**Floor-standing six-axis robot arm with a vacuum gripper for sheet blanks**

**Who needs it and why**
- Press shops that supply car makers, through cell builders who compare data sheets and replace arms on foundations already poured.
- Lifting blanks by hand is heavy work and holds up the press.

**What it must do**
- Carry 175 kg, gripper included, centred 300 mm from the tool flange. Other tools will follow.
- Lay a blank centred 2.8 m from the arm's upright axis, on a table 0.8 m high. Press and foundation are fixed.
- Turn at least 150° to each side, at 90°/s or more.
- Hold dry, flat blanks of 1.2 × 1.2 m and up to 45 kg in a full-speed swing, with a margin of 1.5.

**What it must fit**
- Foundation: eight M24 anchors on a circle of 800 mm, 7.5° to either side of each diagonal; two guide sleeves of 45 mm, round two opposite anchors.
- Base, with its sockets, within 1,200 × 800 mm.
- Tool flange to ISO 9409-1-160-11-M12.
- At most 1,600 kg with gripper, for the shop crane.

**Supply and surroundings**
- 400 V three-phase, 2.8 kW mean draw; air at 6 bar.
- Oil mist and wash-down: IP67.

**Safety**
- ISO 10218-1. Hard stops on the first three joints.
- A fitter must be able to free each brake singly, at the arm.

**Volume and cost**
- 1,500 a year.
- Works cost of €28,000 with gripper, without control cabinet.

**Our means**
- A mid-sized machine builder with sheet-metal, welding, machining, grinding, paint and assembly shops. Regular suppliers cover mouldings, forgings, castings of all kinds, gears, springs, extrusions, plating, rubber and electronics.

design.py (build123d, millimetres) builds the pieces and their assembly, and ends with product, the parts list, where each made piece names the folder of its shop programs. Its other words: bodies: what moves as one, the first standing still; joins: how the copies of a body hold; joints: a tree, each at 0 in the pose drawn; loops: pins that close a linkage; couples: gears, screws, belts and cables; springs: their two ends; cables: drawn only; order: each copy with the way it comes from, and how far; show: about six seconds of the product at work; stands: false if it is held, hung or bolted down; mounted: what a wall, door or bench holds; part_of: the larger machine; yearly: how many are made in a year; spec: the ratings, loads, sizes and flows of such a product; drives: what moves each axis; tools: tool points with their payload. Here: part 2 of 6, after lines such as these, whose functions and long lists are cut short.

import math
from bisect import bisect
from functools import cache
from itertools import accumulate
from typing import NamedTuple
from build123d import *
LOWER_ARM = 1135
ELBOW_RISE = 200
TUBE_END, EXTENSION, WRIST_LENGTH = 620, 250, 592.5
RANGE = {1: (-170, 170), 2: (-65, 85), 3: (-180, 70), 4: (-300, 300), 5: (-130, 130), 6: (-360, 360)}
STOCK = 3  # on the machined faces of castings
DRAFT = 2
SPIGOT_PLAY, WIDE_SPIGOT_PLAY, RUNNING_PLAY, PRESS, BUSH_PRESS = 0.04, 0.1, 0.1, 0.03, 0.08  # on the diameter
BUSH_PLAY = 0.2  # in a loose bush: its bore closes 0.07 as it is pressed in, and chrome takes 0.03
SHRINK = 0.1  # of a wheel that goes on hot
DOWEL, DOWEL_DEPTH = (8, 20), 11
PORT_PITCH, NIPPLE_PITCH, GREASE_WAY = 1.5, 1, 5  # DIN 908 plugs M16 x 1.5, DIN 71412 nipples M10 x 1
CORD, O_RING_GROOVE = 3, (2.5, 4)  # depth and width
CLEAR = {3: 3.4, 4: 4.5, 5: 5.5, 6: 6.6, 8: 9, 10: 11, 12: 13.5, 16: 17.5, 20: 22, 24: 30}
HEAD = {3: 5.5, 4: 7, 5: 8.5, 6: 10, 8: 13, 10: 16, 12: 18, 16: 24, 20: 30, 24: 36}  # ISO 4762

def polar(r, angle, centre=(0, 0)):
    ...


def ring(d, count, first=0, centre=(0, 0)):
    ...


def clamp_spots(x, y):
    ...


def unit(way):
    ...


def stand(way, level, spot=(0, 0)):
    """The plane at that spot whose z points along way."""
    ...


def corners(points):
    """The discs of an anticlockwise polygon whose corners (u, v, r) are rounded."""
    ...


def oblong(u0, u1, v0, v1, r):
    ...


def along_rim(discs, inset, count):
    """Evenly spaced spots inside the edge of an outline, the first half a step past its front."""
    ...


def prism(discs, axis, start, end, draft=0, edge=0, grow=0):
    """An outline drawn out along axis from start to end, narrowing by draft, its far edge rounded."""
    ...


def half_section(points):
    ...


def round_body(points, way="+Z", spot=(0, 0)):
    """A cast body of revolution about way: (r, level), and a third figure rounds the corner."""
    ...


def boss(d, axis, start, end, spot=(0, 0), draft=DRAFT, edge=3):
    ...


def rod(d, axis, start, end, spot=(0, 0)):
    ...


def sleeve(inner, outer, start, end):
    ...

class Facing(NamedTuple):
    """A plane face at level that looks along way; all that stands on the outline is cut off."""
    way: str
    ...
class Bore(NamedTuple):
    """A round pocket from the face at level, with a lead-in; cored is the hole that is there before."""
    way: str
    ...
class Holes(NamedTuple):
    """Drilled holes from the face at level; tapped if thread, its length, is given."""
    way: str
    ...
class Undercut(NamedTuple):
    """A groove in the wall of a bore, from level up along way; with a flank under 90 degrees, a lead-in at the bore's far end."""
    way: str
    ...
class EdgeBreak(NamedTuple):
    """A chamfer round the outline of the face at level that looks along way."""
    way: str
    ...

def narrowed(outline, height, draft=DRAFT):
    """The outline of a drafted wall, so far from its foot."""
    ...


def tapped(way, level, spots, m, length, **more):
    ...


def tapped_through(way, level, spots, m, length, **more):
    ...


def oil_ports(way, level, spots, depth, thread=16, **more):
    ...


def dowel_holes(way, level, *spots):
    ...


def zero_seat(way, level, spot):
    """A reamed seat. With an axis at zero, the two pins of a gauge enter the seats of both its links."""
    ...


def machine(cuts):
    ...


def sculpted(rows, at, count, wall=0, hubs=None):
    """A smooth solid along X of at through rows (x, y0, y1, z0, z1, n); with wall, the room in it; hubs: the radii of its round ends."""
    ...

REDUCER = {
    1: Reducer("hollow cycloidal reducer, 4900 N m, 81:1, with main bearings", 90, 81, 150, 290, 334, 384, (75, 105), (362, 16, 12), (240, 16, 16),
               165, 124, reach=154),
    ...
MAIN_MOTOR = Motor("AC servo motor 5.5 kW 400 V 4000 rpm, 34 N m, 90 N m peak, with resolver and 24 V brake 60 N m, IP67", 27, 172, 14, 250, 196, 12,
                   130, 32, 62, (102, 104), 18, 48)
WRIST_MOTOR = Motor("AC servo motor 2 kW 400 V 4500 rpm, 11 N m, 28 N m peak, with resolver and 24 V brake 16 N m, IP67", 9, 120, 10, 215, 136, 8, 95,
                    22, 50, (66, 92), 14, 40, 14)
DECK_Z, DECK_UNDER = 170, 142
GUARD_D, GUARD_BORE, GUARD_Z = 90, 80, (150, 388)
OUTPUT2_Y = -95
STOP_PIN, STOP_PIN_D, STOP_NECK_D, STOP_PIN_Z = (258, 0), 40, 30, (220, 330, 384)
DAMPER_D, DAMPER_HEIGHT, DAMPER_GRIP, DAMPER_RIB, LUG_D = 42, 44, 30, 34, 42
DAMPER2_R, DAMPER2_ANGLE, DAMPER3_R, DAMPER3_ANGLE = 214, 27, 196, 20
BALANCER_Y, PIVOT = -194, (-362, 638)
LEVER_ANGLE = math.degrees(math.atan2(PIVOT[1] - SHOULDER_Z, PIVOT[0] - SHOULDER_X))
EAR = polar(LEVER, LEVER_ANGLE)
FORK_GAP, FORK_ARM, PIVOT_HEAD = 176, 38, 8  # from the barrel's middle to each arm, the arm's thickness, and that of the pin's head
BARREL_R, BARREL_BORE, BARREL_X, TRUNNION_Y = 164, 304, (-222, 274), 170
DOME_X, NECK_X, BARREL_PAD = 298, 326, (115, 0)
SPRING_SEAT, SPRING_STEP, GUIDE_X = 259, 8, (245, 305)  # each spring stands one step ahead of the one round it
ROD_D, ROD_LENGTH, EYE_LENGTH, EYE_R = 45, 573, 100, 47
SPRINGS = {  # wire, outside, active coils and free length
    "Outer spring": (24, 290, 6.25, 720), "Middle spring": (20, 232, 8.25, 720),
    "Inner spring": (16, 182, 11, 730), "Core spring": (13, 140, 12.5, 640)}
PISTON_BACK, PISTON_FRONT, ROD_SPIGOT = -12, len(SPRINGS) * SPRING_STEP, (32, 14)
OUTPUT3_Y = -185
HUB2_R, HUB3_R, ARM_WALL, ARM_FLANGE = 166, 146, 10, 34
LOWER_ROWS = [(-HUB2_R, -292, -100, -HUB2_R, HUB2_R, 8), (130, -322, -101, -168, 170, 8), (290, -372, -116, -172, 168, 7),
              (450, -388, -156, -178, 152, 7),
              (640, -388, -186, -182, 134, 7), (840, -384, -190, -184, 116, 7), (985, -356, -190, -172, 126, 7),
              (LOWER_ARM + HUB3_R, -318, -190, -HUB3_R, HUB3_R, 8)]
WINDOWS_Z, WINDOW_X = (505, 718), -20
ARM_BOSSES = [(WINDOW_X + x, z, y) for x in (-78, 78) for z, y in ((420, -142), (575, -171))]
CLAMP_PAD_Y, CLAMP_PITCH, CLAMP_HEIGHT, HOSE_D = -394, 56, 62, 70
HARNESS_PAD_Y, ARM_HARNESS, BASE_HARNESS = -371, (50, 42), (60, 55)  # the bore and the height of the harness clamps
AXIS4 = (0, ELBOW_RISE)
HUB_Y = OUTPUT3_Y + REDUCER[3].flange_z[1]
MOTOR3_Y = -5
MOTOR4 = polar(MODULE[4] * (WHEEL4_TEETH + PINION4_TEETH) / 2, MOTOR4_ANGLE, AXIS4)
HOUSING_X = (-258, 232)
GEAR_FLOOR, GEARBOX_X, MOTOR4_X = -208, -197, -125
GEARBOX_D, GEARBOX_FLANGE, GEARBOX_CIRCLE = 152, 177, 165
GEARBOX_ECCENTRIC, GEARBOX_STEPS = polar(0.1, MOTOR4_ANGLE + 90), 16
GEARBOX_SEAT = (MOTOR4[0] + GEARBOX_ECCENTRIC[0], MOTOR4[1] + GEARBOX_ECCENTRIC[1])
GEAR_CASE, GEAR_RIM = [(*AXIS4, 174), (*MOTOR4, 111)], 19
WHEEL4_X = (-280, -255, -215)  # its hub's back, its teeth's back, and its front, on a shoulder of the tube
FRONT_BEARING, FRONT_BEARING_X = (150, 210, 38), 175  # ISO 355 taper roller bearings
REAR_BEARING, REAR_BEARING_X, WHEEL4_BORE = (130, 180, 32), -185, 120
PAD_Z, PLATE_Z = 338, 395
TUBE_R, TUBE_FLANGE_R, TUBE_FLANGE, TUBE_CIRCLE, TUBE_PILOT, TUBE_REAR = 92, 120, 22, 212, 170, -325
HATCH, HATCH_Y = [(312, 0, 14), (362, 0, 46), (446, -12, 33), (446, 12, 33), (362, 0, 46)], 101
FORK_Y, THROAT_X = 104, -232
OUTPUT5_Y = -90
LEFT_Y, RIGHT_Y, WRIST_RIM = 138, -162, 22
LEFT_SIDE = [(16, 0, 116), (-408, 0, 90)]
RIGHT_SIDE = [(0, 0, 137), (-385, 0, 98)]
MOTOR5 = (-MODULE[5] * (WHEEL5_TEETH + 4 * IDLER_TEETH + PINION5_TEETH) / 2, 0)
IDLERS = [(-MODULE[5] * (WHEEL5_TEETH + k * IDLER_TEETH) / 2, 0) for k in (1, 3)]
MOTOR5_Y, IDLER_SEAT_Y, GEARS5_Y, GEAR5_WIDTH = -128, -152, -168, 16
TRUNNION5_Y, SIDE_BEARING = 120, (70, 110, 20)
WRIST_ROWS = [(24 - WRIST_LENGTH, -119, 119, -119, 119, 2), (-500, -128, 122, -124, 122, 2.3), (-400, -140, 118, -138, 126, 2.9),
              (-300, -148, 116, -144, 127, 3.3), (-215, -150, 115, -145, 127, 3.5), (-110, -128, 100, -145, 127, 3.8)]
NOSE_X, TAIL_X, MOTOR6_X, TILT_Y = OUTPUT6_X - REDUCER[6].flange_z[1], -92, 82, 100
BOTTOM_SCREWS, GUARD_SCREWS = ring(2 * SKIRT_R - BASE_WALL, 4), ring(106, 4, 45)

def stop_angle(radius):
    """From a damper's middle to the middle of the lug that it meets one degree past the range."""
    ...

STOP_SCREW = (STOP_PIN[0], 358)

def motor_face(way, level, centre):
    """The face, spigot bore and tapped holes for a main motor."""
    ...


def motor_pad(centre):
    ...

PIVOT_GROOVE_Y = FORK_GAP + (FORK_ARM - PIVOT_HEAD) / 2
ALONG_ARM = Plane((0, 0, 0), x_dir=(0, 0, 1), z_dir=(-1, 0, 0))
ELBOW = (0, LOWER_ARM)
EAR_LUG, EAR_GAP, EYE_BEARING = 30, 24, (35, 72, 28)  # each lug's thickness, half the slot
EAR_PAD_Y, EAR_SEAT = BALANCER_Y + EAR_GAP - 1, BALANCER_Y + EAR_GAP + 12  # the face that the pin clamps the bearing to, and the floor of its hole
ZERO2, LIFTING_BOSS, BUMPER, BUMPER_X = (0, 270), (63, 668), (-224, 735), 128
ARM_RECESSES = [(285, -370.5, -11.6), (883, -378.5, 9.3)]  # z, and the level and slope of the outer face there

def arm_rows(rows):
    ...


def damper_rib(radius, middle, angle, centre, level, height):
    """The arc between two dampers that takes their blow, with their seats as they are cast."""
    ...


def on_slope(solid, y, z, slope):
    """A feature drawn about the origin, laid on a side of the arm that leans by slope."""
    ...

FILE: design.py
@cache
def lower_arm_body():
    ear = [(*EAR, 46), (*polar(125, LEVER_ANGLE + 32), 30), (*polar(125, LEVER_ANGLE - 32), 30)]
    with BuildPart() as part:
        add(sculpted(arm_rows(LOWER_ROWS), ALONG_ARM, 40, hubs=(HUB2_R, HUB3_R)))
        add(boss(304, "Y", -135, OUTPUT2_Y + 5 + STOCK, edge=0))
        add(boss(272, "Y", -222, OUTPUT3_Y + 5 + STOCK, ELBOW, edge=0))
        add(prism(corners([(-70, 110, 20), (70, 110, 20), (134, 186, 24), (92, 300, 24), (-92, 300, 24), (-134, 186, 24)]), "Y", -150, OUTPUT2_Y + 2,
                  4, 4))
        add(prism(oblong(-100, 100, 886, 1040, 24), "Y", -215, OUTPUT3_Y + 2, 4, 4))
        add([damper_rib(DAMPER2_R, 90, DAMPER2_ANGLE, (0, 0), OUTPUT2_Y, DAMPER_RIB + STOCK),
             damper_rib(DAMPER3_R, -90, DAMPER3_ANGLE, ELBOW, OUTPUT3_Y, DAMPER_RIB)])
        for side in (1, -1):
            add(prism(ear, "Y", BALANCER_Y + side * EAR_GAP, BALANCER_Y + side * (EAR_GAP + EAR_LUG), 4, 6))
        add([boss(36, "Y", y - 22, y, (x, z), 10, 4) for x, z, y in ARM_BOSSES])
        add([prism(oblong(WINDOW_X - 24, WINDOW_X + 24, z - 46, z + 46, 14), "Y", CLAMP_PAD_Y + 14, CLAMP_PAD_Y, 10, 3) for z in WINDOWS_Z])
        add([boss(42, "Y", BALANCER_Y + EAR_GAP + 2, EAR_PAD_Y - 2, EAR, 10, 0), boss(28, "Y", OUTPUT2_Y, OUTPUT2_Y + 5, ZERO2, 10, 1),
             boss(34, "Y", CLAMP_PAD_Y + 14, CLAMP_PAD_Y, LIFTING_BOSS, 5, 2)])
        add(prism(oblong(BUMPER[0] - 29, BUMPER[0] + 29, BUMPER[1] - 32, BUMPER[1] + 32, 12), "X", 96, BUMPER_X, 3))
        add(on_slope(prism([(-32, 0, 14), (24, 0, 14)], "Y", -5, 3, 15), -138, 379, -15))
        add([on_slope(prism([(15, -18, 13), (15, 18, 13)], "Y", -4, 2.5, 20), y, z, slope) for z, y, slope in ARM_RECESSES], mode=Mode.SUBTRACT)
        add(Pos(201, -119, 207) * Solid.make_sphere(45).rotate(Axis.Z, -30), mode=Mode.SUBTRACT)
    return part.part


@cache
def lower_arm_rooms():
    rows = [(60, -296, -120, -145, 148, 6), *LOWER_ROWS[1:-1], (1075, -322, -208, -130, 124, 6)]
    with BuildPart() as hollow:
        add(sculpted(arm_rows(rows), ALONG_ARM, 20, ARM_WALL))
        add([prism(oblong(WINDOW_X - 24, WINDOW_X + 24, z - 46, z + 46, 14), "Y", HARNESS_PAD_Y - 12, HARNESS_PAD_Y, 10, 2) for z in WINDOWS_Z],
            mode=Mode.SUBTRACT)
        # The core stops short of both hub flanges, which keep their full thickness 12 beyond the screw heads
        for r, level, centre in ((REDUCER[2], OUTPUT2_Y, (0, 0)), (REDUCER[3], OUTPUT3_Y, ELBOW)):
            seat, floor = r.output_screws[0] / 2 + HEAD[16] + 4, level - ARM_FLANGE - 2
            add(round_body([(0, level), (seat + 60, level), (seat, floor, 12), (0, floor)], "Y", centre), mode=Mode.SUBTRACT)
    return [hollow.part,
            prism([(0, 0, 143), (0, 130, 70)], "Y", -400, OUTPUT2_Y - ARM_FLANGE - 2, 1, 8, grow=5),
            prism([(*ELBOW, 125), (-8, LOWER_ARM - 125, 62)], "Y", -400, OUTPUT3_Y - ARM_FLANGE - 2, 1, 8, grow=3),
            *[prism([(WINDOW_X, z - 14, 37), (WINDOW_X, z + 14, 37)], "Y", -130, -230) for z in WINDOWS_Z],
            boss(176, "Y", -70, OUTPUT2_Y - 18, draft=10, edge=8), boss(152, "Y", -160, OUTPUT3_Y - 18, ELBOW, 10, 8)]


DAMPERS2 = Holes("+Y", OUTPUT2_Y, [polar(DAMPER2_R, 90 + side * DAMPER2_ANGLE) for side in (1, -1)], 12, 34, 20, spot=DAMPER_D + 0.5,
                 above=DAMPER_RIB + STOCK + 1)
DAMPERS3 = Holes("+Y", OUTPUT3_Y, [polar(DAMPER3_R, side * DAMPER3_ANGLE - 90, ELBOW) for side in (1, -1)], 12, 24, 24, spot=DAMPER_D + 0.5,
                 above=DAMPER_RIB + 1)
HUB2_HOLES = Holes("-Y", OUTPUT2_Y - ARM_FLANGE, REDUCER[2].output_spots(), CLEAR[16], ARM_FLANGE + 1, spot=28, above=8)
HUB3_HOLES = Holes("-Y", OUTPUT3_Y - ARM_FLANGE, REDUCER[3].output_spots(ELBOW), CLEAR[16], ARM_FLANGE + 1, spot=28, above=8)
ARM_CLAMP_HOLES = tapped_through("-Y", CLAMP_PAD_Y, [(WINDOW_X, z + side * CLAMP_PITCH / 2) for z in WINDOWS_Z for side in (1, -1)], 8,
                                 HARNESS_PAD_Y - CLAMP_PAD_Y + 1)
# Holes that screw the casting to the mill's table
ARM_FIXTURE = [Holes("+Y", level, spots, 9, depth)
               for level, spots, depth in ((OUTPUT2_Y + 2, [(-55, 268), (55, 268)], 285), (OUTPUT3_Y + 2, [(-45, 905), (45, 905)], 205))]
LOWER_ARM_CUTS = [
    Facing("+Y", OUTPUT2_Y + DAMPER_RIB, oblong(-115, 115, DAMPER2_R - 45, DAMPER2_R + 25, 33)),  # takes off the gate
    Facing("+Y", OUTPUT2_Y + 5, [(0, 0, 156)]), Bore("+Y", OUTPUT2_Y + 5, (0, 0), REDUCER[2].output, 5, 164), DAMPERS2,
    dowel_holes("+Y", OUTPUT2_Y, REDUCER[2].dowel_spot()), dowel_holes("+Y", OUTPUT3_Y, REDUCER[3].dowel_spot(ELBOW)),
    Facing("+Y", OUTPUT3_Y + 5, [(*ELBOW, 140)]), Bore("+Y", OUTPUT3_Y + 5, ELBOW, REDUCER[3].output, 5, 140), DAMPERS3,
    HUB2_HOLES, HUB3_HOLES,
    Holes("-Y", BALANCER_Y - EAR_GAP - EAR_LUG, [EAR], 44, EAR_LUG + 2, fit=True),
    Holes("-Y", EAR_PAD_Y, [EAR], EYE_BEARING[0], EAR_SEAT - EAR_PAD_Y, spot=43.6, above=3, fit=True),
    tapped_through("-Y", EAR_SEAT, [EAR], 16, 19),
]
LOWER_ARM_JIG = [*ARM_FIXTURE, ARM_CLAMP_HOLES, *[tapped("+Y", y, [(x, z)], 8, 8) for x, z, y in ARM_BOSSES],
                 tapped_through("-Y", CLAMP_PAD_Y, [LIFTING_BOSS], 16, 22), tapped_through("+X", BUMPER_X, [BUMPER], 8, 22),
                 zero_seat("+Y", OUTPUT2_Y + 5, ZERO2), zero_seat("-X", -HUB3_R, (-222, LOWER_ARM))]


def make_lower_arm():
    with BuildPart() as part:
        add(lower_arm_body())
        for room in lower_arm_rooms():
            add(room, mode=Mode.SUBTRACT)
        machine(LOWER_ARM_CUTS + LOWER_ARM_JIG)
    return part.part


# ================================================================ arm housing and its gear cover
STOPS3 = [polar(DAMPER3_R, end - 90 + side * (DAMPER3_ANGLE + stop_angle(DAMPER3_R))) for end, side in zip(RANGE[3], (-1, 1))]
GEAR_COVER_SCREWS = along_rim(GEAR_CASE, 9, 14)
GEAR_DOWELS = [polar(165, angle, AXIS4) for angle in (86, -91)]  # they centre the rear seal
CASE_EARS = [polar(188, a, AXIS4) for a in (66, 122, -78)]
POSTS = [(x, y) for x in (-100, 165) for y in (-52, 52)]  # their threads take the eyes that lift the upper arm
CABLE_TAB, CABLE_TAB_Z = (-195, 225), 62
JUNCTION, JUNCTION_Y = (0, -140), 22
JUNCTION_SCREWS = [(side * 28, JUNCTION[1]) for side in (1, -1)]
COVER_X = (HOUSING_X[0] - 27, HOUSING_X[0] - 66)  # its back, and the back of its dome
COVER_RIBS = range(0, 360, 60)
RAIL_WEBS_X, RAIL_WEB_Z = (-90, 90), 318  # webs between the two rails feed the one that lies low in the mould


@cache
def arm_housing_body():
    rear, front = HOUSING_X
    with BuildPart() as part:
        add(round_body([(0, -215), (158, -215), (108, -140, 50), (98, -100, 60), (98, 108, 60), (120, 160, 30), (120, front + STOCK),
                        (0, front + STOCK)], "X", AXIS4))
        add(prism(GEAR_CASE, "X", rear - STOCK, -192, DRAFT, 12))
        add(prism([(*MOTOR4, 104), (60, 194, 92)], "X", -200, MOTOR4_X - 6, DRAFT, 12))
        add(round_body([(0, HUB_Y - STOCK), (167, HUB_Y - STOCK), (166, -92, 12), (150, -72, 20), (118, -30, 30), (0, -30)], "Y"))
        add(prism(motor_pad((0, 0)), "Y", -60, MOTOR3_Y + STOCK, DRAFT, grow=2))
        add(prism([(0, 30, 122), (132, 170, 40), (-100, 170, 40)], "Y", -24, -100, 10, 10))
        add(prism([(*STOPS3[1], 27), (*STOPS3[0], 27), (90, 20, 50)], "Y", HUB_Y + 4, -70, 6, 10))
        add(prism([(*STOPS3[1], LUG_D / 2 + 1), (*STOPS3[0], LUG_D / 2 + 1), (0, 0, -173)], "Y", HUB_Y + 10, -176, DRAFT, 3))
        add(prism(oblong(CABLE_TAB[0] - 45, CABLE_TAB[0] + 45, CABLE_TAB[1] - 20, CABLE_TAB[1] + 20, 8), "Z", 112, CABLE_TAB_Z))
        add([prism(oblong(-126, 190, y - 18, y + 18, 16), "Z", 262, PAD_Z, 3, 3) for y in (-52, 52)])
        add([prism(oblong(x - 20, x + 20, -52, 52, 8), "Z", 270, RAIL_WEB_Z, 3, 3) for x in RAIL_WEBS_X])
        add([boss(40, "X", -238, -220, spot) for spot in CASE_EARS])
        add(prism(oblong(-44, 44, JUNCTION[1] - 16, JUNCTION[1] + 24, 12), "Y", -70, JUNCTION_Y, DRAFT, 3))
    return part.part


@cache
def arm_housing_rooms():
    seat, spigot, lobe = REDUCER[3].case / 2 - STOCK, MAIN_MOTOR.spigot / 2 - STOCK, GEARBOX_D / 2
    shoulder = REAR_BEARING_X + REAR_BEARING[2] - STOCK
    return [round_body([(0, -280), (87, -280), (87, shoulder), (80, shoulder), (86, -115, 20), (86, 112, 20), (95, 140), (95, 178), (102, 178),
                        (102, 260), (0, 260)], "X", AXIS4),
            prism(GEAR_CASE, "X", -280, GEAR_FLOOR, 1, 3, grow=1.5 - GEAR_RIM),
            round_body([(0, -230), (lobe - STOCK, -230), (lobe - STOCK, -172), (lobe + 4, -166), (lobe + 4, -110), (0, -110)], "X", GEARBOX_SEAT),
            round_body([(0, -160), (seat, -160), (seat, -84), (112, -84), (108, -56, 14), (67, -48), (67, -20), (spigot, -14), (spigot, 20),
                        (0, 20)], "Y"),
            prism([(0, 0, 100), (96, 88, 22), (-82, 92, 20)], "Y", -87, -44, DRAFT, 8)]


GEARBOX_SCREWS = ring(GEARBOX_CIRCLE, GEARBOX_STEPS, 0, GEARBOX_SEAT)
# Holes that screw the casting to the mill's table
HOUSING_FIXTURE_X = Holes("+X", -220, CASE_EARS, 9, 20)
HOUSING_FIXTURE_Y = [Holes("+Y", 70, [(-60, 320), (125, 320)], 9, 142), Holes("+Y", -70, [(174, 68)], 9, 108)]
GEARBOX_HOLES = tapped("-X", GEARBOX_X, GEARBOX_SCREWS, 6, 14)
HOUSING_DOWELS = dowel_holes("-X", HOUSING_X[0], *GEAR_DOWELS)
HOUSING_PLUGS = oil_ports("+Y", -52, [polar(124, a) for a in (180, 0)], 34, spot=28, above=40)
ARM_HOUSING_CUTS = [
    Facing("-Y", HUB_Y, [(0, 0, 170)]), Bore("-Y", HUB_Y, (0, 0), REDUCER[3].case, 49, 220), tapped("-Y", HUB_Y, REDUCER[3].case_spots(), 12, 24),
    *motor_face("+Y", MOTOR3_Y, (0, 0)), HOUSING_PLUGS,
    Facing("-X", HOUSING_X[0], [(u, v, r + 4) for u, v, r in GEAR_CASE]),
    Bore("-X", GEAR_FLOOR, AXIS4, REAR_BEARING[1] - PRESS, REAR_BEARING_X + REAR_BEARING[2] - GEAR_FLOOR, 158),
    Bore("-X", GEAR_FLOOR, GEARBOX_SEAT, GEARBOX_FLANGE + 1, GEARBOX_X - GEAR_FLOOR, GEARBOX_D - 2 * STOCK, above=1, lead=0),
    Bore("-X", GEARBOX_X, GEARBOX_SEAT, GEARBOX_D, 30, GEARBOX_D - 2 * STOCK),
    tapped("-X", HOUSING_X[0], GEAR_COVER_SCREWS, 8, 19),
    Facing("+X", HOUSING_X[1], [(*AXIS4, 124)]), Bore("+X", HOUSING_X[1], AXIS4, FRONT_BEARING[1] - PRESS, HOUSING_X[1] - FRONT_BEARING_X, 188),
]
ARM_HOUSING_JIG = [HOUSING_FIXTURE_X, *HOUSING_FIXTURE_Y, tapped("+Z", PAD_Z, POSTS, 12, 30), tapped("+Y", JUNCTION_Y, JUNCTION_SCREWS, 6, 14),
                   tapped("-Z", CABLE_TAB_Z, clamp_spots(*CABLE_TAB), 8, 14)]
ARM_HOUSING_LAST = [GEARBOX_HOLES, HOUSING_DOWELS, zero_seat("-X", -166, (-112, 0)), zero_seat("-Y", -120, (205, ELBOW_RISE))]


def make_arm_housing():
    with BuildPart() as part:
        add(arm_housing_body())
        for room in arm_housing_rooms():
            add(room, mode=Mode.SUBTRACT)
        machine([*ARM_HOUSING_CUTS, *ARM_HOUSING_JIG, *ARM_HOUSING_LAST])
    return part.part


@cache
def gear_cover_body():
    with BuildPart() as part:
        add(prism(GEAR_CASE, "X", HOUSING_X[0] + 2, COVER_X[0], 3, 12))
        add(boss(212, "X", COVER_X[0] + 4, COVER_X[1], AXIS4, 5, 10))
        add([prism([(*polar(r, angle, AXIS4), 6.5) for r in (100, 122)], "X", COVER_X[0] + 2, COVER_X[1] + 12, 5, 2) for angle in COVER_RIBS])
    return part.part


@cache
def gear_cover_rooms():
    with BuildPart() as room:
        add(prism(GEAR_CASE, "X", HOUSING_X[0] + 3, COVER_X[0] + 8, 5, 5, grow=-27))
        add([boss(32, "X", COVER_X[0] + 4, COVER_X[0] + 15, spot, 8, 2) for spot in GEAR_COVER_PLUGS.spots], mode=Mode.SUBTRACT)
    return [room.part,
            round_body([(0, COVER_X[0] + 12), (99, COVER_X[0] + 12), (95, COVER_X[1] + 8, 5), (81, COVER_X[1] + 8, 4), (79, COVER_X[1] + 18, 2),
                        (63, COVER_X[1] + 18), (61, COVER_X[1] - 1), (0, COVER_X[1] - 1)], "X", AXIS4)]


GEAR_COVER_HOLES = Holes("-X", HOUSING_X[0] - 14, GEAR_COVER_SCREWS, CLEAR[8], 17, spot=24, above=16)
GEAR_COVER_PLUGS = oil_ports("-X", COVER_X[0] + 1, [polar(128, a, AXIS4) for a in (80, 262)], 16, spot=28, above=3)
COVER_DOWELS = Holes("+X", HOUSING_X[0], GEAR_DOWELS, DOWEL[0] + 0.2, DOWEL_DEPTH)
GEAR_COVER_CUTS = [Facing("+X", HOUSING_X[0], [(u, v, r + 4) for u, v, r in GEAR_CASE]), Bore("-X", COVER_X[1], AXIS4, 140, 14, 118),
                   EdgeBreak("+X", HOUSING_X[0], narrowed(GEAR_CASE, 2, 3)), GEAR_COVER_HOLES, GEAR_COVER_PLUGS]


def make_gear_cover():
    with BuildPart() as part:
        add(gear_cover_body())
        add(gear_cover_rooms(), mode=Mode.SUBTRACT)
        machine([*GEAR_COVER_CUTS, COVER_DOWELS])
    return part.part


# ================================================================ arm tube and extension (origin on axis 4, above axis 3)
TUBE_SCREWS, TUBE_DOWEL, LINER_SCREWS = ring(TUBE_CIRCLE, 12, 15), (0, TUBE_CIRCLE / 2), ring(103, 3, 90)
HATCH_SCREWS, HATCH_WINDOW = [(314, 0), (470, 13), (470, -13)], [(340, 0, 16), (366, 0, 33), (434, -7, 25), (434, 7, 25), (366, 0, 33)]
WHEEL_KEY, WHEEL_KEY_X = (20, 12, 44), (WHEEL4_X[0] + WHEEL4_X[2]) / 2  # DIN 6885 A
NUT_THREAD, NUT_D, NUT_WIDTH, SEAL_LANDS = 130, 155, 28, (115, 170)
FRONT_SEAT, REAR_SEAT = (FRONT_BEARING[0] + PRESS) / 2, (REAR_BEARING[0] + PRESS) / 2  # m5
WHEEL_SEAT = (WHEEL4_BORE + SHRINK) / 2  # the shrink fit carries 4 kN m
FRONT_SHOULDER, TUBE_NECK = FRONT_BEARING_X + FRONT_BEARING[2], 238
NUT_RELIEF = (NUT_THREAD / 2 - 1.5, REAR_BEARING_X - 2, REAR_BEARING_X + 2)
TUBE_TURNED = [(SEAL_LANDS[0] / 2, TUBE_REAR, 1), (SEAL_LANDS[0] / 2, WHEEL4_X[0] - 2), (WHEEL_SEAT, WHEEL4_X[0] - 2, 1.5), (WHEEL_SEAT, WHEEL4_X[2]),
               (NUT_THREAD / 2, WHEEL4_X[2], 1.5), (NUT_THREAD / 2, NUT_RELIEF[2]), (REAR_SEAT, NUT_RELIEF[2] + 2), (REAR_SEAT, -147), (68, -144),
               (68, 160), (FRONT_SEAT, 167), (FRONT_SEAT, FRONT_SHOULDER), (SEAL_LANDS[1] / 2, FRONT_SHOULDER, 2), (SEAL_LANDS[1] / 2, TUBE_NECK),
               (110, TUBE_NECK)]


def flange_back(x):
    """The groove that leaves a flat seat for the screw heads behind the flange that ends at x."""
    return [(TUBE_R + 2, x - TUBE_FLANGE - 6), (130, x - TUBE_FLANGE - 6), (130, x - TUBE_FLANGE), (TUBE_R + 2, x - TUBE_FLANGE)]


def flange_front(x):
    return [((TUBE_PILOT - WIDE_SPIGOT_PLAY) / 2, x + 6, 1), ((TUBE_PILOT - WIDE_SPIGOT_PLAY) / 2, x), (130, x)]


def rim_break(way, x):
    return EdgeBreak(way, x, [(0, 0, TUBE_FLANGE_R)])


def flange_breaks(x):
    return [rim_break("+X", x), rim_break("-X", x - TUBE_FLANGE)]


def cast_flange(x):
    return [(TUBE_R, x - TUBE_FLANGE - 5.8), (TUBE_FLANGE_R, x - TUBE_FLANGE - 2), (TUBE_FLANGE_R, x + 2), (TUBE_PILOT / 2 + STOCK, x + 4.5),
            (TUBE_PILOT / 2 + 2, x + 8), (0, x + 14)]


MARK_ANGLE = 30  # under the level, on the left side: a blind hole in the rim of each threaded flange


def flange_mark(x, r):
    return Holes("+Y", r, [(x, 0)], 6, 4, point=118)


def sink_mark(mark):
    add([tool.rotate(Axis.X, -MARK_ANGLE) for tool in mark.tools()], mode=Mode.SUBTRACT)


def turn_off(profile):
    add(stand("+X", 0) * Solid.revolve(half_section(profile), 360, Axis.Z), mode=Mode.SUBTRACT)


@cache
def arm_tube_body():
    with BuildPart() as part:
        add(round_body([(0, TUBE_REAR - 4), (61, TUBE_REAR - 2), (61, -287), (63, -284), (63, -222), (68, -218), (68, -155), (71, -147), (71, 150),
                        (78, 162), (78, 209), (88, 210), (88, TUBE_NECK - 4), (99, TUBE_NECK - STOCK), (99, 505, 40), (TUBE_R, 530, 40),
                        *cast_flange(TUBE_END)], "X"))
        for side in (1, -1):
            add(prism(HATCH, "Y", side * 70, side * HATCH_Y, 6, 2, grow=6))
            add(prism(oblong(534, 588, -18, 18, 12), "Y", side * (TUBE_R + 4), side * (TUBE_R - 4), 10), mode=Mode.SUBTRACT)
    return part.part


@cache
def arm_tube_rooms():
    return [round_body([(0, -380), (46, -380), (46, -170, 30), (55, -120, 30), (55, 152, 20), (62, 178, 20), (64, 212, 20), (80, 250, 20),
                        (88, 290, 30), (88, 500, 30), (76, 590, 30), (74, 690), (0, 690)], "X"),
            prism(HATCH_WINDOW, "Y", -120, 120)]


TUBE_KEYWAY = [(WHEEL_KEY_X + side * (WHEEL_KEY[2] - WHEEL_KEY[0]) / 2, 0, WHEEL_KEY[0] / 2) for side in (1, -1)]
KEYWAY_FLOOR = WHEEL4_BORE / 2 - 7.5
ARM_TUBE_JIG = [Holes("+X", TUBE_END, TUBE_SCREWS, CLEAR[12], TUBE_FLANGE + 1), dowel_holes("+X", TUBE_END, TUBE_DOWEL),
                tapped("-X", TUBE_REAR, LINER_SCREWS, 4, 12), zero_seat("-Y", -99, (252, 0)),
                *[tapped_through(way, unit(way).Y * HATCH_Y, HATCH_SCREWS, 6, 16) for way in ("+Y", "-Y")]]


def make_arm_tube():
    with BuildPart() as part:
        add(arm_tube_body())
        add(arm_tube_rooms(), mode=Mode.SUBTRACT)
        turn_off([(0, TUBE_REAR - 9), (0, TUBE_REAR), *TUBE_TURNED, (110, TUBE_REAR - 9)])
        turn_off([(NUT_RELIEF[0], NUT_RELIEF[1]), (NUT_RELIEF[0], NUT_RELIEF[2]), (70, NUT_RELIEF[2]), (70, NUT_RELIEF[1])])
        turn_off(flange_back(TUBE_END))
        turn_off([(0, TUBE_END + 20), (0, TUBE_END + 6), *flange_front(TUBE_END), (130, TUBE_END + 20)])
        add(prism(TUBE_KEYWAY, "Z", KEYWAY_FLOOR, 80), mode=Mode.SUBTRACT)
        machine(flange_breaks(TUBE_END) + ARM_TUBE_JIG)
    return part.part


EXTENSION_END = TUBE_END + EXTENSION
EXTENSION_SEAT = [(74, TUBE_END + 8), (TUBE_PILOT / 2, TUBE_END + 8), (TUBE_PILOT / 2, TUBE_END, 1), (130, TUBE_END)]
EXTENSION_MARK = flange_mark(TUBE_END + 18, TUBE_FLANGE_R)
EXTENSION_JIG = [tapped("-X", TUBE_END, TUBE_SCREWS, 12, 22), Holes("+X", EXTENSION_END, TUBE_SCREWS, CLEAR[12], TUBE_FLANGE + 1),
                 dowel_holes("-X", TUBE_END, TUBE_DOWEL), dowel_holes("+X", EXTENSION_END, TUBE_DOWEL)]


@cache
def extension_body():
    return round_body([(0, TUBE_END - 10.5), (TUBE_FLANGE_R, TUBE_END - 2), (TUBE_FLANGE_R, TUBE_END + 62, 8), (TUBE_R + 1, TUBE_END + 78, 12),
                       *cast_flange(EXTENSION_END)], "X")


@cache
def extension_rooms():
    return [round_body([(0, TUBE_END - 50), (80, TUBE_END - 50), (80, TUBE_END + 36, 10), (98, TUBE_END + 48, 6), (82, TUBE_END + 70, 20),
                        (82, EXTENSION_END - 45, 30), (74, EXTENSION_END - 20, 30), (74, EXTENSION_END + 55), (0, EXTENSION_END + 55)], "X")]


def make_arm_extension():
    with BuildPart() as part:
        add(extension_body())
        add(extension_rooms(), mode=Mode.SUBTRACT)
        turn_off([(74, TUBE_END - 12), *EXTENSION_SEAT, (130, TUBE_END - 12)])
        turn_off(flange_back(EXTENSION_END))
        turn_off([(0, EXTENSION_END + 20), (0, EXTENSION_END + 6), *flange_front(EXTENSION_END), (130, EXTENSION_END + 20)])
        sink_mark(EXTENSION_MARK)
        machine([rim_break("-X", TUBE_END), *flange_breaks(EXTENSION_END), *EXTENSION_JIG])
    return part.part


# ================================================================ wrist housing and its side covers
ALONG_WRIST = Plane((0, 0, 0), x_dir=(1, 0, 0), z_dir=(0, -1, 0))

LEFT_SCREWS, RIGHT_SCREWS = along_rim(LEFT_SIDE, 12, 10), along_rim(RIGHT_SIDE, 12, 22)
TRUNNION_SCREWS = ring(102, 6, 30)
FLANGE5_Y = OUTPUT5_Y - REDUCER[5].flange_z[0]
MOTOR_BOSS = 28  # from a wrist motor's face to the top of the bosses that keep its threads blind
WRIST_ENTRY_X, WRIST_ENTRY = 8 - WRIST_LENGTH, (60, 16)  # the bore and the thickness of the web that shuts the wrist off from the tube
NOSE_TAB, COVER_SCREWS = (150, -18), [(-133, 39), (-192, 62)]
WRIST_FLOOR, COMB_X, COMB_SCREWS = TRUNNION5_Y + 2, -410, (-44, 44)
COMB_LANES = {5: (11, 9), 6: (27, 25)}  # each motor's two leads: from the middle, and over the floor; those of motor 6 pass over
COMB_SPOTS = [(COMB_X, z) for z in COMB_SCREWS]


def wrist_rows(rows):
    return [(x, z0, z1, -y1, -y0, n) for x, z0, z1, y0, y1, n in rows]


@cache
def wrist_body():
    with BuildPart() as part:
        add(sculpted(wrist_rows(WRIST_ROWS), ALONG_WRIST, 14))
        add(round_body([(0, -WRIST_LENGTH - 6), (TUBE_FLANGE_R + 3, -WRIST_LENGTH - 2), (TUBE_FLANGE_R + 4, 38 - WRIST_LENGTH, 6),
                        (0, 42 - WRIST_LENGTH)], "X"))
        add(prism(LEFT_SIDE, "Y", 60, LEFT_Y + STOCK, DRAFT, grow=3))
        add(prism(RIGHT_SIDE, "Y", -60, RIGHT_Y - STOCK, DRAFT, grow=3.5))
        add(prism([(*NOSE_TAB, 14), (110, NOSE_TAB[1], 16)], "Y", FORK_Y - 4, 130, DRAFT, 3))
    return part.part


@cache
def gear_room():
    with BuildPart() as room:
        add(prism(RIGHT_SIDE, "Y", RIGHT_Y - 20, -116, DRAFT, 4, grow=1 - WRIST_RIM))
        add(rod(250, "Y", -110, FLANGE5_Y - STOCK), mode=Mode.SUBTRACT)
        add(prism(oblong(MOTOR5[0] - 76, MOTOR5[0] + 76, -120, 120, 10), "Y", -110, MOTOR5_Y - 20), mode=Mode.SUBTRACT)
        add([boss(42, "Y", -110, IDLER_SEAT_Y - STOCK, spot, edge=0) for spot in IDLERS], mode=Mode.SUBTRACT)
        add([boss(22, "Y", MOTOR5_Y - 18, MOTOR5_Y - MOTOR_BOSS, spot, 8) for spot in WRIST_MOTOR.spots(MOTOR5)], mode=Mode.SUBTRACT)
    return room.part


@cache
def wrist_rooms():
    rows = [(-554, -96, 96, -96, 96, 2), (-500, -118, 112, -102, 108, 2.3), (-400, -130, 108, -104, 108, 2.9), (-300, -138, 106, -104, 108, 3.3),
            (THROAT_X - 11, -139, 105, -104, 108, 3.4)]
    cored, back, front = WRIST_ENTRY[0] / 2 - STOCK, WRIST_ENTRY_X - STOCK, WRIST_ENTRY_X + WRIST_ENTRY[1]
    neck = round_body([(0, -650), (78, -650), (78, back), (cored, back), (cored, front), (78, front, 6), (78, -540), (0, -540)], "X")
    with BuildPart() as well:
        add(prism(oblong(MOTOR5[0] - 64, MOTOR5[0] + 64, -64, 64, 12), "Y", 150, MOTOR5_Y - 2))
        add([rod(18, "Y", MOTOR5_Y + STOCK, MOTOR5_Y - 4, spot) for spot in WRIST_MOTOR.spots(MOTOR5)], mode=Mode.SUBTRACT)
    with BuildPart() as hollow:
        add(sculpted(wrist_rows(rows), ALONG_WRIST, 10))
        add([boss(18, "Y", WRIST_FLOOR - 6, WRIST_FLOOR - 24, spot, 8) for spot in COMB_SPOTS], mode=Mode.SUBTRACT)
    return [prism(oblong(THROAT_X, 300, -FORK_Y, FORK_Y, 24), "Z", -200, 200), hollow.part, neck, well.part, gear_room(),
            prism(LEFT_SIDE, "Y", LEFT_Y + 20, WRIST_FLOOR, DRAFT, 4, grow=1 - WRIST_RIM),
            prism(oblong(-468, -422, -36, 36, 20), "Y", 80, WRIST_FLOOR + 6),
            rod(REDUCER[5].case - 2 * STOCK, "Y", -140, -90), rod(WRIST_MOTOR.spigot - 2 * STOCK, "Y", -160, -120, MOTOR5), rod(74, "Y", 90, 130)]


NOSE_TAB_HOLE = Holes("+Y", 130, [NOSE_TAB], 9, 32)  # outside the sealed rooms; it screws the casting to the mill's table
WRIST_MARK = flange_mark(18 - WRIST_LENGTH, TUBE_FLANGE_R + 4)
TRUNNION_THREADS = tapped_through("+Y", TRUNNION5_Y, TRUNNION_SCREWS, 8, 17)
MOTOR5_SEAT = Bore("-Y", MOTOR5_Y - 20, MOTOR5, WRIST_MOTOR.spigot, 19, WRIST_MOTOR.spigot - 2 * STOCK)
MOTOR5_HOLES = tapped("+Y", MOTOR5_Y, WRIST_MOTOR.spots(MOTOR5), 8, 18, spot=22, above=6)
WRIST_LAST = [MOTOR5_HOLES, tapped("+Y", WRIST_FLOOR, COMB_SPOTS, 5, 15), zero_seat("+Z", 138, (0, -112))]
WRIST_CUTS = [
    Facing("-Y", RIGHT_Y, [(u, v, r + 5) for u, v, r in RIGHT_SIDE]),
    Bore("-Y", FLANGE5_Y - STOCK, (0, 0), REDUCER[5].flange + 1, STOCK, REDUCER[5].case - 2 * STOCK, above=1, lead=0),
    Bore("-Y", FLANGE5_Y, (0, 0), REDUCER[5].case, 1 - FORK_Y - FLANGE5_Y, REDUCER[5].case - 2 * STOCK),
    MOTOR5_SEAT, Undercut("-Y", MOTOR5_Y - 1, MOTOR5, WRIST_MOTOR.spigot + 6, 8, 60),  # leads the motor's O-ring in
    tapped("-Y", FLANGE5_Y, REDUCER[5].case_spots(), 8, 18),
    Holes("-Y", IDLER_SEAT_Y, IDLERS, 20, 8, spot=42, above=6, fit=True), tapped("-Y", IDLER_SEAT_Y + 8, IDLERS, 8, 18),
    tapped("-Y", RIGHT_Y, RIGHT_SCREWS, 8, 20),
    Facing("+Y", LEFT_Y, [(u, v, r + 5) for u, v, r in LEFT_SIDE]),
    Bore("+Y", TRUNNION5_Y + 2, (0, 0), 124, 2, 74, above=1, lead=0), Bore("+Y", TRUNNION5_Y, (0, 0), 80, 17, 74),
    TRUNNION_THREADS, tapped("+Y", LEFT_Y, LEFT_SCREWS, 8, 20),
    Facing("-X", -WRIST_LENGTH, [(0, 0, TUBE_FLANGE_R + 8)], 9), Bore("-X", -WRIST_LENGTH, (0, 0), TUBE_PILOT, 8, WRIST_ENTRY[0] - 2 * STOCK),
    Bore("-X", WRIST_ENTRY_X, (0, 0), WRIST_ENTRY[0], WRIST_ENTRY[1] + 2, WRIST_ENTRY[0] - 2 * STOCK),
    tapped("-X", -WRIST_LENGTH, TUBE_SCREWS, 12, 22), dowel_holes("-X", -WRIST_LENGTH, TUBE_DOWEL),
]


def make_wrist_housing():
    with BuildPart() as part:
        add(wrist_body())
        for room in wrist_rooms():
            add(room, mode=Mode.SUBTRACT)
        sink_mark(WRIST_MARK)
        machine([NOSE_TAB_HOLE, *WRIST_CUTS, *WRIST_LAST])
    return part.part


def side_cover(outline, level, out, height):
    """The outer body and the room of a side cover that stands on level, with a broad bevel."""
    with BuildPart() as outer:
        add(prism(outline, "Y", level - out * 2, level + out * height, 3))
        chamfer(outer.faces().sort_by(Axis.Y)[-1 if out > 0 else 0].edges(), height - 10)
    return outer.part, prism(outline, "Y", level - out * 3, level + out * (height - 6), 20, 5, grow=1 - WRIST_RIM)


LEFT_HEIGHT, RIGHT_HEIGHT = 32, 40
LEFT_COVER_HOLES = Holes("+Y", LEFT_Y + 8, LEFT_SCREWS, CLEAR[8], 11, spot=15, above=LEFT_HEIGHT)
RIGHT_COVER_HOLES = Holes("-Y", RIGHT_Y - 8, RIGHT_SCREWS, CLEAR[8], 11, spot=15, above=RIGHT_HEIGHT)
RIGHT_COVER_PLUGS = oil_ports("-Y", RIGHT_Y - RIGHT_HEIGHT + 1, [(-188, 52), (-188, -52)], 13, 13, spot=28, above=3)
RIGHT_COVER_DISHES = [(150, -10), (64, RIGHT_COVER_PLUGS.spots[0][0]), (64, MOTOR5[0])]  # diameter and place
LEFT_COVER_THREADS = tapped_through("+Y", LEFT_Y + LEFT_HEIGHT - 1, COVER_SCREWS, 6, 12, spot=12, above=3)  # for a hose holder
LEFT_COVER_CUTS = [Facing("-Y", LEFT_Y, [(u, v, r + 15) for u, v, r in LEFT_SIDE]), LEFT_COVER_HOLES, LEFT_COVER_THREADS]
RIGHT_COVER_CUTS = [Facing("+Y", RIGHT_Y, [(u, v, r + 17) for u, v, r in RIGHT_SIDE]), RIGHT_COVER_HOLES, RIGHT_COVER_PLUGS]


@cache
def left_cover_casting():
    outer, room = side_cover(LEFT_SIDE, LEFT_Y, 1, LEFT_HEIGHT)
    top = LEFT_Y + LEFT_HEIGHT
    with BuildPart() as part:
        add(outer)
        add(prism([(-128, 12, 44), (-208, 16, 30)], "Y", top + 1, top - 2, 20), mode=Mode.SUBTRACT)
        add(prism([(-128, 12, 38), (-208, 16, 24)], "Y", top - 3, top - 0.5, 20))
    with BuildPart() as inside:
        add(room)
        add([boss(18, "Y", top, top - 12, spot, 5, 1) for spot in COVER_SCREWS], mode=Mode.SUBTRACT)
    return part.part, inside.part


@cache
def right_cover_casting():
    outer, room = side_cover(RIGHT_SIDE, RIGHT_Y, -1, RIGHT_HEIGHT)
    top = RIGHT_Y - RIGHT_HEIGHT
    with BuildPart() as part:
        add(outer)
        add([boss(d, "Y", top - 1, top + 2, (x, 0), 30, 0) for d, x in RIGHT_COVER_DISHES], mode=Mode.SUBTRACT)
    with BuildPart() as inside:
        add(room)
        add([boss(36, "Y", top, top + 13, spot, 5, 2) for spot in RIGHT_COVER_PLUGS.spots], mode=Mode.SUBTRACT)
    return part.part, inside.part


def cast_cover(outer, room, cuts):
    with BuildPart() as part:
        add(outer)
        add(room, mode=Mode.SUBTRACT)
        machine(cuts)
    return part.part


def make_wrist_cable_cover():
    return cast_cover(*left_cover_casting(), LEFT_COVER_CUTS)


def make_wrist_gear_cover():
    return cast_cover(*right_cover_casting(), RIGHT_COVER_CUTS)


# ================================================================ tilt housing and the cap of motor 6
TILT_SECTION, MOTOR_WELL = oblong(-81, 81, -74, 74, 18), oblong(-64, 64, -64, 64, 12)
CAP_SCREWS = [(y, z) for y in (-72, 72) for z in (-36, 36)]
CAP_END, CAP_FLANGE = -192, 8


@cache
def tilt_body():
    with BuildPart() as part:
        add(prism(TILT_SECTION, "X", TAIL_X - STOCK, 104))
        add(round_body([(0, 44), (70, 44), (96, 108, 16), (96, NOSE_X + STOCK), (0, NOSE_X + STOCK)], "X"))
        add(boss(176, "Y", -50, OUTPUT5_Y - 4 - STOCK, edge=0))
        add(boss(138, "Y", 60, TILT_Y + STOCK, edge=0))
    return part.part


@cache
def tilt_rooms():
    with BuildPart() as well:
        add(prism(MOTOR_WELL, "X", TAIL_X - 40, MOTOR6_X + 2))
        add([rod(18, "X", MOTOR6_X - STOCK, MOTOR6_X + 4, spot) for spot in WRIST_MOTOR.spots()], mode=Mode.SUBTRACT)
    spigot, seat = WRIST_MOTOR.spigot / 2 - STOCK, REDUCER[6].case / 2 - STOCK
    with BuildPart() as oil_room:
        add(round_body([(0, 70), (spigot, 70), (spigot, 99), (seat, 99, 3), (seat, 170), (0, 170)], "X"))
        add([prism([(*spot, 10), (*foot, 12)], "X", 97, MOTOR6_X + MOTOR_BOSS, 5, 2) for spot, foot in zip(WRIST_MOTOR.spots(), ring(170, 4, 45))],
            mode=Mode.SUBTRACT)
    return [well.part, oil_room.part,
            round_body([(0, 50), (46, 50), (46, 83), (52, 83), (52, 120), (0, 120)], "Y"), boss(92, "Y", -108, OUTPUT5_Y + 12, draft=10, edge=4)]


TILT_PLUGS = [oil_ports(way, unit(way).Z * 91, [(109, 0)], 15, 15, spot=22, above=6) for way in ("+Z", "-Z")]  # of reducer 6
OUTPUT5_FACE = Facing("-Y", OUTPUT5_Y - 4, [(0, 0, 90)])
MOTOR6_SEAT = Bore("+X", 99, (0, 0), WRIST_MOTOR.spigot, 16, WRIST_MOTOR.spigot - 2 * STOCK)
MOTOR6_HOLES = tapped("-X", MOTOR6_X, WRIST_MOTOR.spots(), 8, 18, spot=22, above=6)
TILT_LAST = [MOTOR6_HOLES, zero_seat("+Z", 87, (0, -70)), zero_seat("-Z", -96, (128, 0))]
TILT_CUTS = [
    Facing("+X", NOSE_X, [(0, 0, 100)]), Bore("+X", NOSE_X, (0, 0), REDUCER[6].case, 18, REDUCER[6].case - 2 * STOCK),
    MOTOR6_SEAT, Undercut("+X", MOTOR6_X + 1, (0, 0), WRIST_MOTOR.spigot + 6, 8, 60),  # leads the motor's O-ring in
    tapped("+X", NOSE_X, REDUCER[6].case_spots(), 8, 18),
    Facing("-X", TAIL_X, [(u, v, r + 4) for u, v, r in TILT_SECTION]), tapped("-X", TAIL_X, CAP_SCREWS, 6, 14),
    OUTPUT5_FACE, Bore("-Y", OUTPUT5_FACE.level, (0, 0), REDUCER[5].output, 4, 84),
    Holes("-Y", OUTPUT5_Y, REDUCER[5].output_spots(), 12, 22, 19), dowel_holes("-Y", OUTPUT5_Y, REDUCER[5].dowel_spot()),
    Facing("+Y", TILT_Y, [(0, 0, 72)]), Bore("+Y", TILT_Y, (0, 0), SIDE_BEARING[1] - PRESS, SIDE_BEARING[2], 92), *TILT_PLUGS,
]


def make_tilt_housing():
    with BuildPart() as part:
        add(tilt_body())
        for room in tilt_rooms():
            add(room, mode=Mode.SUBTRACT)
        machine(TILT_CUTS + TILT_LAST)
    return part.part


@cache
def motor_cap_casting():
    with BuildPart() as outer:
        add(prism(TILT_SECTION, "X", TAIL_X + 2, TAIL_X - CAP_FLANGE, 3, 2))
        add(prism(oblong(-65, 65, -65, 65, 26), "X", TAIL_X - 2, CAP_END, 6, 12))
    return outer.part, prism(oblong(-61, 61, -61, 61, 22), "X", TAIL_X + 3, CAP_END + 4, 6, 8)


CAP_HOLES = Holes("+X", TAIL_X, CAP_SCREWS, CLEAR[6], CAP_FLANGE + 1)
CAP_CUTS = [Facing("+X", TAIL_X, [(u, v, r + 4) for u, v, r in TILT_SECTION]), CAP_HOLES]


def make_motor_cap():
    return cast_cover(*motor_cap_casting(), CAP_CUTS)


# ================================================================ balancer
BARREL_SCREWS = ring(BARREL_BORE + 24, 8, 22.5)
PIVOT_BUSH, GUIDE_D, WIPER, BARREL_WALL = (45, 55, 17), 55, 7, 8  # the wall is thicker at the ends and at the pivots
NECK_NIPPLE, NECK_NIPPLE_Z, BARREL_PAD_Z = ((GUIDE_X[1] + NECK_X - WIPER) / 2, 0), 52, BARREL_R + 12
INNER_PAD_D, INNER_PAD_SLOPE = 48, 45  # a pad inside, level with the bore, keeps the thread on top blind


@cache
def barrel_body():
    rear, front = BARREL_X
    with BuildPart() as part:
        add(round_body([(0, rear - 7), (BARREL_R + 12, rear - 2), (BARREL_R + 12, rear + 32, 4), (BARREL_R, rear + 46, 12),
                        (BARREL_R, front, 36), (50, DOME_X, 10), (44, NECK_X + 2), (0, NECK_X + 4)], "X"))
        add([boss(96, "Y", side * 140, side * (TRUNNION_Y + STOCK), draft=4, edge=0) for side in (1, -1)])
        add([round_body([(0, top - 24), (r, top - 24), (r - 1, top - r / 25), (0, top)], "Z", spot)
             for r, top, spot in ((20, BARREL_PAD_Z, BARREL_PAD), (10, NECK_NIPPLE_Z, NECK_NIPPLE))])
        add(round_body([(0, 12 - BARREL_R), (18, 12 - BARREL_R), (17, -BARREL_R - 8), (0, -BARREL_R - 9)], "Z", *BARREL_DRAIN.spots))
    return part.part


@cache
def barrel_rooms():
    """In front each inner spring is centred by a recess; the guide bush stands on a shoulder."""
    seats = [(outside / 2 + 2, SPRING_SEAT + (k + deeper) * SPRING_STEP) for k, (_, outside, *_) in enumerate([*SPRINGS.values()][1:])
             for deeper in (0, 1)]
    hub, cored, bore, thin = GUIDE_X[0] - 10, GUIDE_D / 2 - STOCK, BARREL_BORE / 2, BARREL_R - BARREL_WALL
    wall = [p for start, end in ((BARREL_X[0] + 40, -45), (45, SPRING_SEAT - 20))
            for p in ((bore, start), (thin, start + 15), (thin, end - 15), (bore, end))]
    with BuildPart() as room:
        add(round_body([(0, BARREL_X[0] - 90), (bore, BARREL_X[0] - 90), *wall, (bore, SPRING_SEAT, 5), *seats, (46, seats[-1][1], 6),
                        (42, hub), (cored, hub), (cored, NECK_X + 50), (0, NECK_X + 50)], "X"))
        add(boss(INNER_PAD_D, "Z", BARREL_R, bore, BARREL_PAD, INNER_PAD_SLOPE, edge=0), mode=Mode.SUBTRACT)
    return [room.part]


# The spring room is shut. Air passes round the piston, a membrane in the cap lets it breathe, and a plug at the lowest point drains it
BARREL_DRAIN = oil_ports("-Z", -BARREL_R - 6, [(BARREL_X[0] + 66, 0)], 15, 15, spot=24, above=4)
# Holes in the dome hold the casting on the mill; they are then tapped, and shut by taper plugs with sealant
BARREL_FIXTURE = Holes("+X", DOME_X, ring(124, 4, 45), 10, 16, 16, pitch=NIPPLE_PITCH)
BARREL_LAST = [Holes("+Z", BARREL_PAD_Z, [BARREL_PAD], 12, 17, 14, point=118),
               Holes("+Z", NECK_NIPPLE_Z, [NECK_NIPPLE], 10, 26, 8, pitch=NIPPLE_PITCH), BARREL_FIXTURE]
BARREL_CUTS = [
    Facing("-X", BARREL_X[0], [(0, 0, BARREL_R + 16)], 9), tapped("-X", BARREL_X[0], BARREL_SCREWS, 10, 21),
    Facing("+X", NECK_X, [(0, 0, 48)]), Bore("+X", NECK_X, (0, 0), GUIDE_D, NECK_X - GUIDE_X[0], GUIDE_D - 2 * STOCK),
    *[cut for way in ("+Y", "-Y") for cut in (Facing(way, unit(way).Y * TRUNNION_Y, [(0, 0, 52)]),
                                              Holes(way, unit(way).Y * TRUNNION_Y, [(0, 0)], PIVOT_BUSH[1], 24, fit=True))],
    BARREL_DRAIN,
]


def make_balancer_barrel():
    with BuildPart() as part:
        add(barrel_body())
        add(barrel_rooms(), mode=Mode.SUBTRACT)
        machine(BARREL_CUTS + BARREL_LAST)
    return part.part


@cache
def end_cap_casting():
    rear = BARREL_X[0]
    with BuildPart() as room:
        add(round_body([(0, rear + 3), (148, rear + 3), (138, rear - 22, 8), (0, rear - 31)], "X"))
        add([boss(36, "X", rear - 30, rear - 10, spot, 8) for spot in JACK_HOLES.spots], mode=Mode.SUBTRACT)
        add(boss(36, "X", rear - 34, rear - 22, draft=8), mode=Mode.SUBTRACT)
    return round_body([(0, rear + 2), (BARREL_R + 12, rear + 2), (BARREL_R + 11, rear - 14, 3), (152, rear - 14, 4), (140, rear - 30, 10),
                       (0, rear - 38)], "X"), room.part


END_CAP_HOLES = Holes("-X", BARREL_X[0] - 12, BARREL_SCREWS, CLEAR[10], 15, spot=20, above=10)
END_CAP_VENT = oil_ports("-X", BARREL_X[0] - 35, [(0, 0)], 14, 14, spot=24, above=4)
# Two jack screws in these threads push the piston forward and unload the rod
JACK_HOLES = oil_ports("-X", BARREL_X[0] - 30.5, ring(220, 2, 90), 21, 21, spot=24, above=4)
END_CAP_CUTS = [Facing("+X", BARREL_X[0], [(0, 0, BARREL_R + 16)]), END_CAP_HOLES, JACK_HOLES, END_CAP_VENT]


def make_balancer_cap():
    return cast_cover(*end_cap_casting(), END_CAP_CUTS)


EYE_WIDTH, CIRCLIP = 42, (66, 75, 2.5)  # DIN 472 for a bore of 72
EYE_CUTS = [Bore("+Y", EYE_WIDTH / 2, (0, 0), EYE_BEARING[1] - PRESS, (EYE_WIDTH + EYE_BEARING[2]) / 2, 62),
            Undercut("+Y", EYE_BEARING[2] / 2, (0, 0), CIRCLIP[1], 2.65),
            Facing("-X", -EYE_LENGTH, oblong(-26, 26, -30, 30, 8)), tapped("-X", -EYE_LENGTH, [(0, 0)], 24, 40)]


@cache
def rod_eye_body():
    outline = [(0, 0, EYE_R), (-62, 52, -30), (-EYE_LENGTH + 1, 19, 4), (-EYE_LENGTH + 1, -19, 4), (-62, -52, -30)]
    with BuildPart() as part:
        for side in (1, -1):
            add(prism(outline, "Y", 0, side * EYE_WIDTH / 2, DRAFT, 2))
    return part.part


def make_rod_eye():
    with BuildPart() as part:
        add(rod_eye_body())
        add(rod(64, "Y", -40, 40), mode=Mode.SUBTRACT)
        machine(EYE_CUTS)
    return part.part


# ================================================================ turned pieces: (r, z), and a third figure is a chamfer
def turned(profile, cuts=(), grooves=()):
    with BuildPart() as part:
        revolve(half_section(profile), Axis.Z)
        for floor, top, start, end in grooves:
            revolve(sleeve(2 * floor, 2 * top + 1, start, end), Axis.Z, mode=Mode.SUBTRACT)
        machine(cuts)
    return part.part


def shaft(d):
    """The radius of a spigot that is pushed by hand into a bore of d."""
    return (d - (SPIGOT_PLAY if d < 150 else WIDE_SPIGOT_PLAY)) / 2


def tight(d):
    """The radius of a bush that is pressed into a bore of d."""
    return (d + BUSH_PRESS) / 2


def running(d, play=RUNNING_PLAY):
    """The radius of a shaft that runs in a bush of d."""
    return (d - play) / 2


GUARD_FLANGE_Z, GUARD_RING_Z = DECK_Z + 5, (GUARD_Z[0] + DECK_Z) / 2
GUARD_FOOT_Z = GUARD_Z[0] + 0.5  # the spigot ends clear of its bore's floor, so that the flange alone seats
GUARD_TUBE = [(GUARD_BORE / 2, GUARD_FOOT_Z, 1), (running(GUARD_D), GUARD_FOOT_Z, 1), (running(GUARD_D), DECK_Z), (58, DECK_Z, 0.5),
              (58, GUARD_FLANGE_Z, 0.5), (GUARD_D / 2, GUARD_FLANGE_Z), (GUARD_D / 2, GUARD_Z[1], 1),
              (GUARD_BORE / 2, GUARD_Z[1], 2)]
GUARD_GROOVE = (GUARD_D / 2 - O_RING_GROOVE[0], GUARD_D / 2, GUARD_RING_Z - O_RING_GROOVE[1] / 2, GUARD_RING_Z + O_RING_GROOVE[1] / 2)
GUARD_HOLES = Holes("+Z", GUARD_FLANGE_Z, GUARD_SCREWS, CLEAR[5], 6)
STOP_PIN_PROFILE = [(0, STOP_PIN_Z[0]), (STOP_NECK_D / 2, STOP_PIN_Z[0], 2), (STOP_NECK_D / 2, STOP_PIN_Z[1] - 14, 3),
                    (shaft(STOP_PIN_D), STOP_PIN_Z[1] - 3), (shaft(STOP_PIN_D), STOP_PIN_Z[2] - 2, 1), (0, STOP_PIN_Z[2] - 2)]
STOP_GROOVE = (STOP_PIN_D / 2 - 2, STOP_PIN_D / 2, STOP_SCREW[1] - 5.5, STOP_SCREW[1] + 5.5)  # for the set screw
BUSH_FLANGE, PIVOT_FLOAT = 3, 0.8  # the barrel floats so far to each side, and lines up with the rod's eye
PIVOT_SHOULDER, PIVOT_END = TRUNNION_Y + BUSH_FLANGE + PIVOT_FLOAT, TRUNNION_Y - 16
PIVOT_TOP, PIVOT_JOURNAL = FORK_GAP + FORK_ARM, running(PIVOT_BUSH[0], BUSH_PLAY)
PIVOT_PIN = [(0, PIVOT_END), (PIVOT_JOURNAL, PIVOT_END, 1), (PIVOT_JOURNAL, PIVOT_SHOULDER), (shaft(50), PIVOT_SHOULDER, 0.5),
             (shaft(50), PIVOT_TOP - PIVOT_HEAD), (30, PIVOT_TOP - PIVOT_HEAD, 0.5), (30, PIVOT_TOP, 1), (0, PIVOT_TOP)]
GREASE_Y = TRUNNION_Y - 7
PIVOT_GROOVES = [  # radii and levels: for the set screw, under the head, and for the grease
    (23, 25, PIVOT_GROOVE_Y - 5.5, PIVOT_GROOVE_Y + 5.5), (24.5, 31, PIVOT_TOP - PIVOT_HEAD - 4, PIVOT_TOP - PIVOT_HEAD),
    (21.5, 23, GREASE_Y - 2, GREASE_Y + 2)]
PIVOT_DRILLINGS = [Holes("+Z", PIVOT_TOP, [(0, 0)], 10, 14, 10, pitch=NIPPLE_PITCH),  # the nipple's thread also draws the pin out
                   Holes("+Z", PIVOT_TOP, [(0, 0)], GREASE_WAY, PIVOT_TOP + 2 - GREASE_Y), Holes("+X", 23, [(0, GREASE_Y)], 3, 23)]
PIVOT_BUSH_PROFILE = [(PIVOT_BUSH[0] / 2, -PIVOT_BUSH[2], 0.5), (tight(PIVOT_BUSH[1]), -PIVOT_BUSH[2], 1), (tight(PIVOT_BUSH[1]), 0), (32, 0),
                      (32, BUSH_FLANGE, 0.5), (PIVOT_BUSH[0] / 2, BUSH_FLANGE, 0.5)]
GUIDE_BUSH = [(ROD_D / 2, GUIDE_X[0], 1), (tight(GUIDE_D), GUIDE_X[0], 1), (tight(GUIDE_D), GUIDE_X[1], 0.5), (ROD_D / 2, GUIDE_X[1], 2)]
ROD_THREAD, ROD_RELIEF, ROD_R = 34, 5, running(ROD_D, BUSH_PLAY)
PISTON_ROD = [(0, 0), (shaft(ROD_SPIGOT[0]), 0, 1), (shaft(ROD_SPIGOT[0]), ROD_SPIGOT[1]), (ROD_R, ROD_SPIGOT[1], 1.5), (ROD_R, ROD_LENGTH, 1),
              (10, ROD_LENGTH), (10, ROD_LENGTH + ROD_RELIEF), (12, ROD_LENGTH + ROD_RELIEF), (12, ROD_LENGTH + ROD_THREAD, 2),
              (0, ROD_LENGTH + ROD_THREAD)]
ROD_TAPPED = tapped("-Z", 0, [(0, 0)], 20, 35)
ROD_BAR_HOLE = Holes("+X", ROD_D / 2, [(0, ROD_LENGTH - 15)], 8, ROD_D + 1)  # a bar in it holds the rod while the eye is screwed on
PISTON_STEPS = [point for k, (wire, outside, *_) in enumerate(SPRINGS.values())  # each centres a spring and bears the next
                for point in ((outside / 2 - wire - 2, k * SPRING_STEP), (outside / 2 - wire - 2, (k + 1) * SPRING_STEP, 1))]
PISTON_FLOOR = PISTON_FRONT - ROD_SPIGOT[1] - 1
PISTON = [(CLEAR[20] / 2, PISTON_BACK, 1), (148, PISTON_BACK, 6), (148, 0, 0.5), *PISTON_STEPS, (ROD_SPIGOT[0] / 2, PISTON_FRONT, 1),
          (ROD_SPIGOT[0] / 2, PISTON_FLOOR), (CLEAR[20] / 2, PISTON_FLOOR)]
EAR_PIN_Y, EAR_PIN_LENGTH = EAR_SEAT - 1, 91  # it doesn't bottom, and so clamps bearing and spacer
EAR_JOURNAL = EAR_PIN_Y - BALANCER_Y + EYE_BEARING[2] / 2
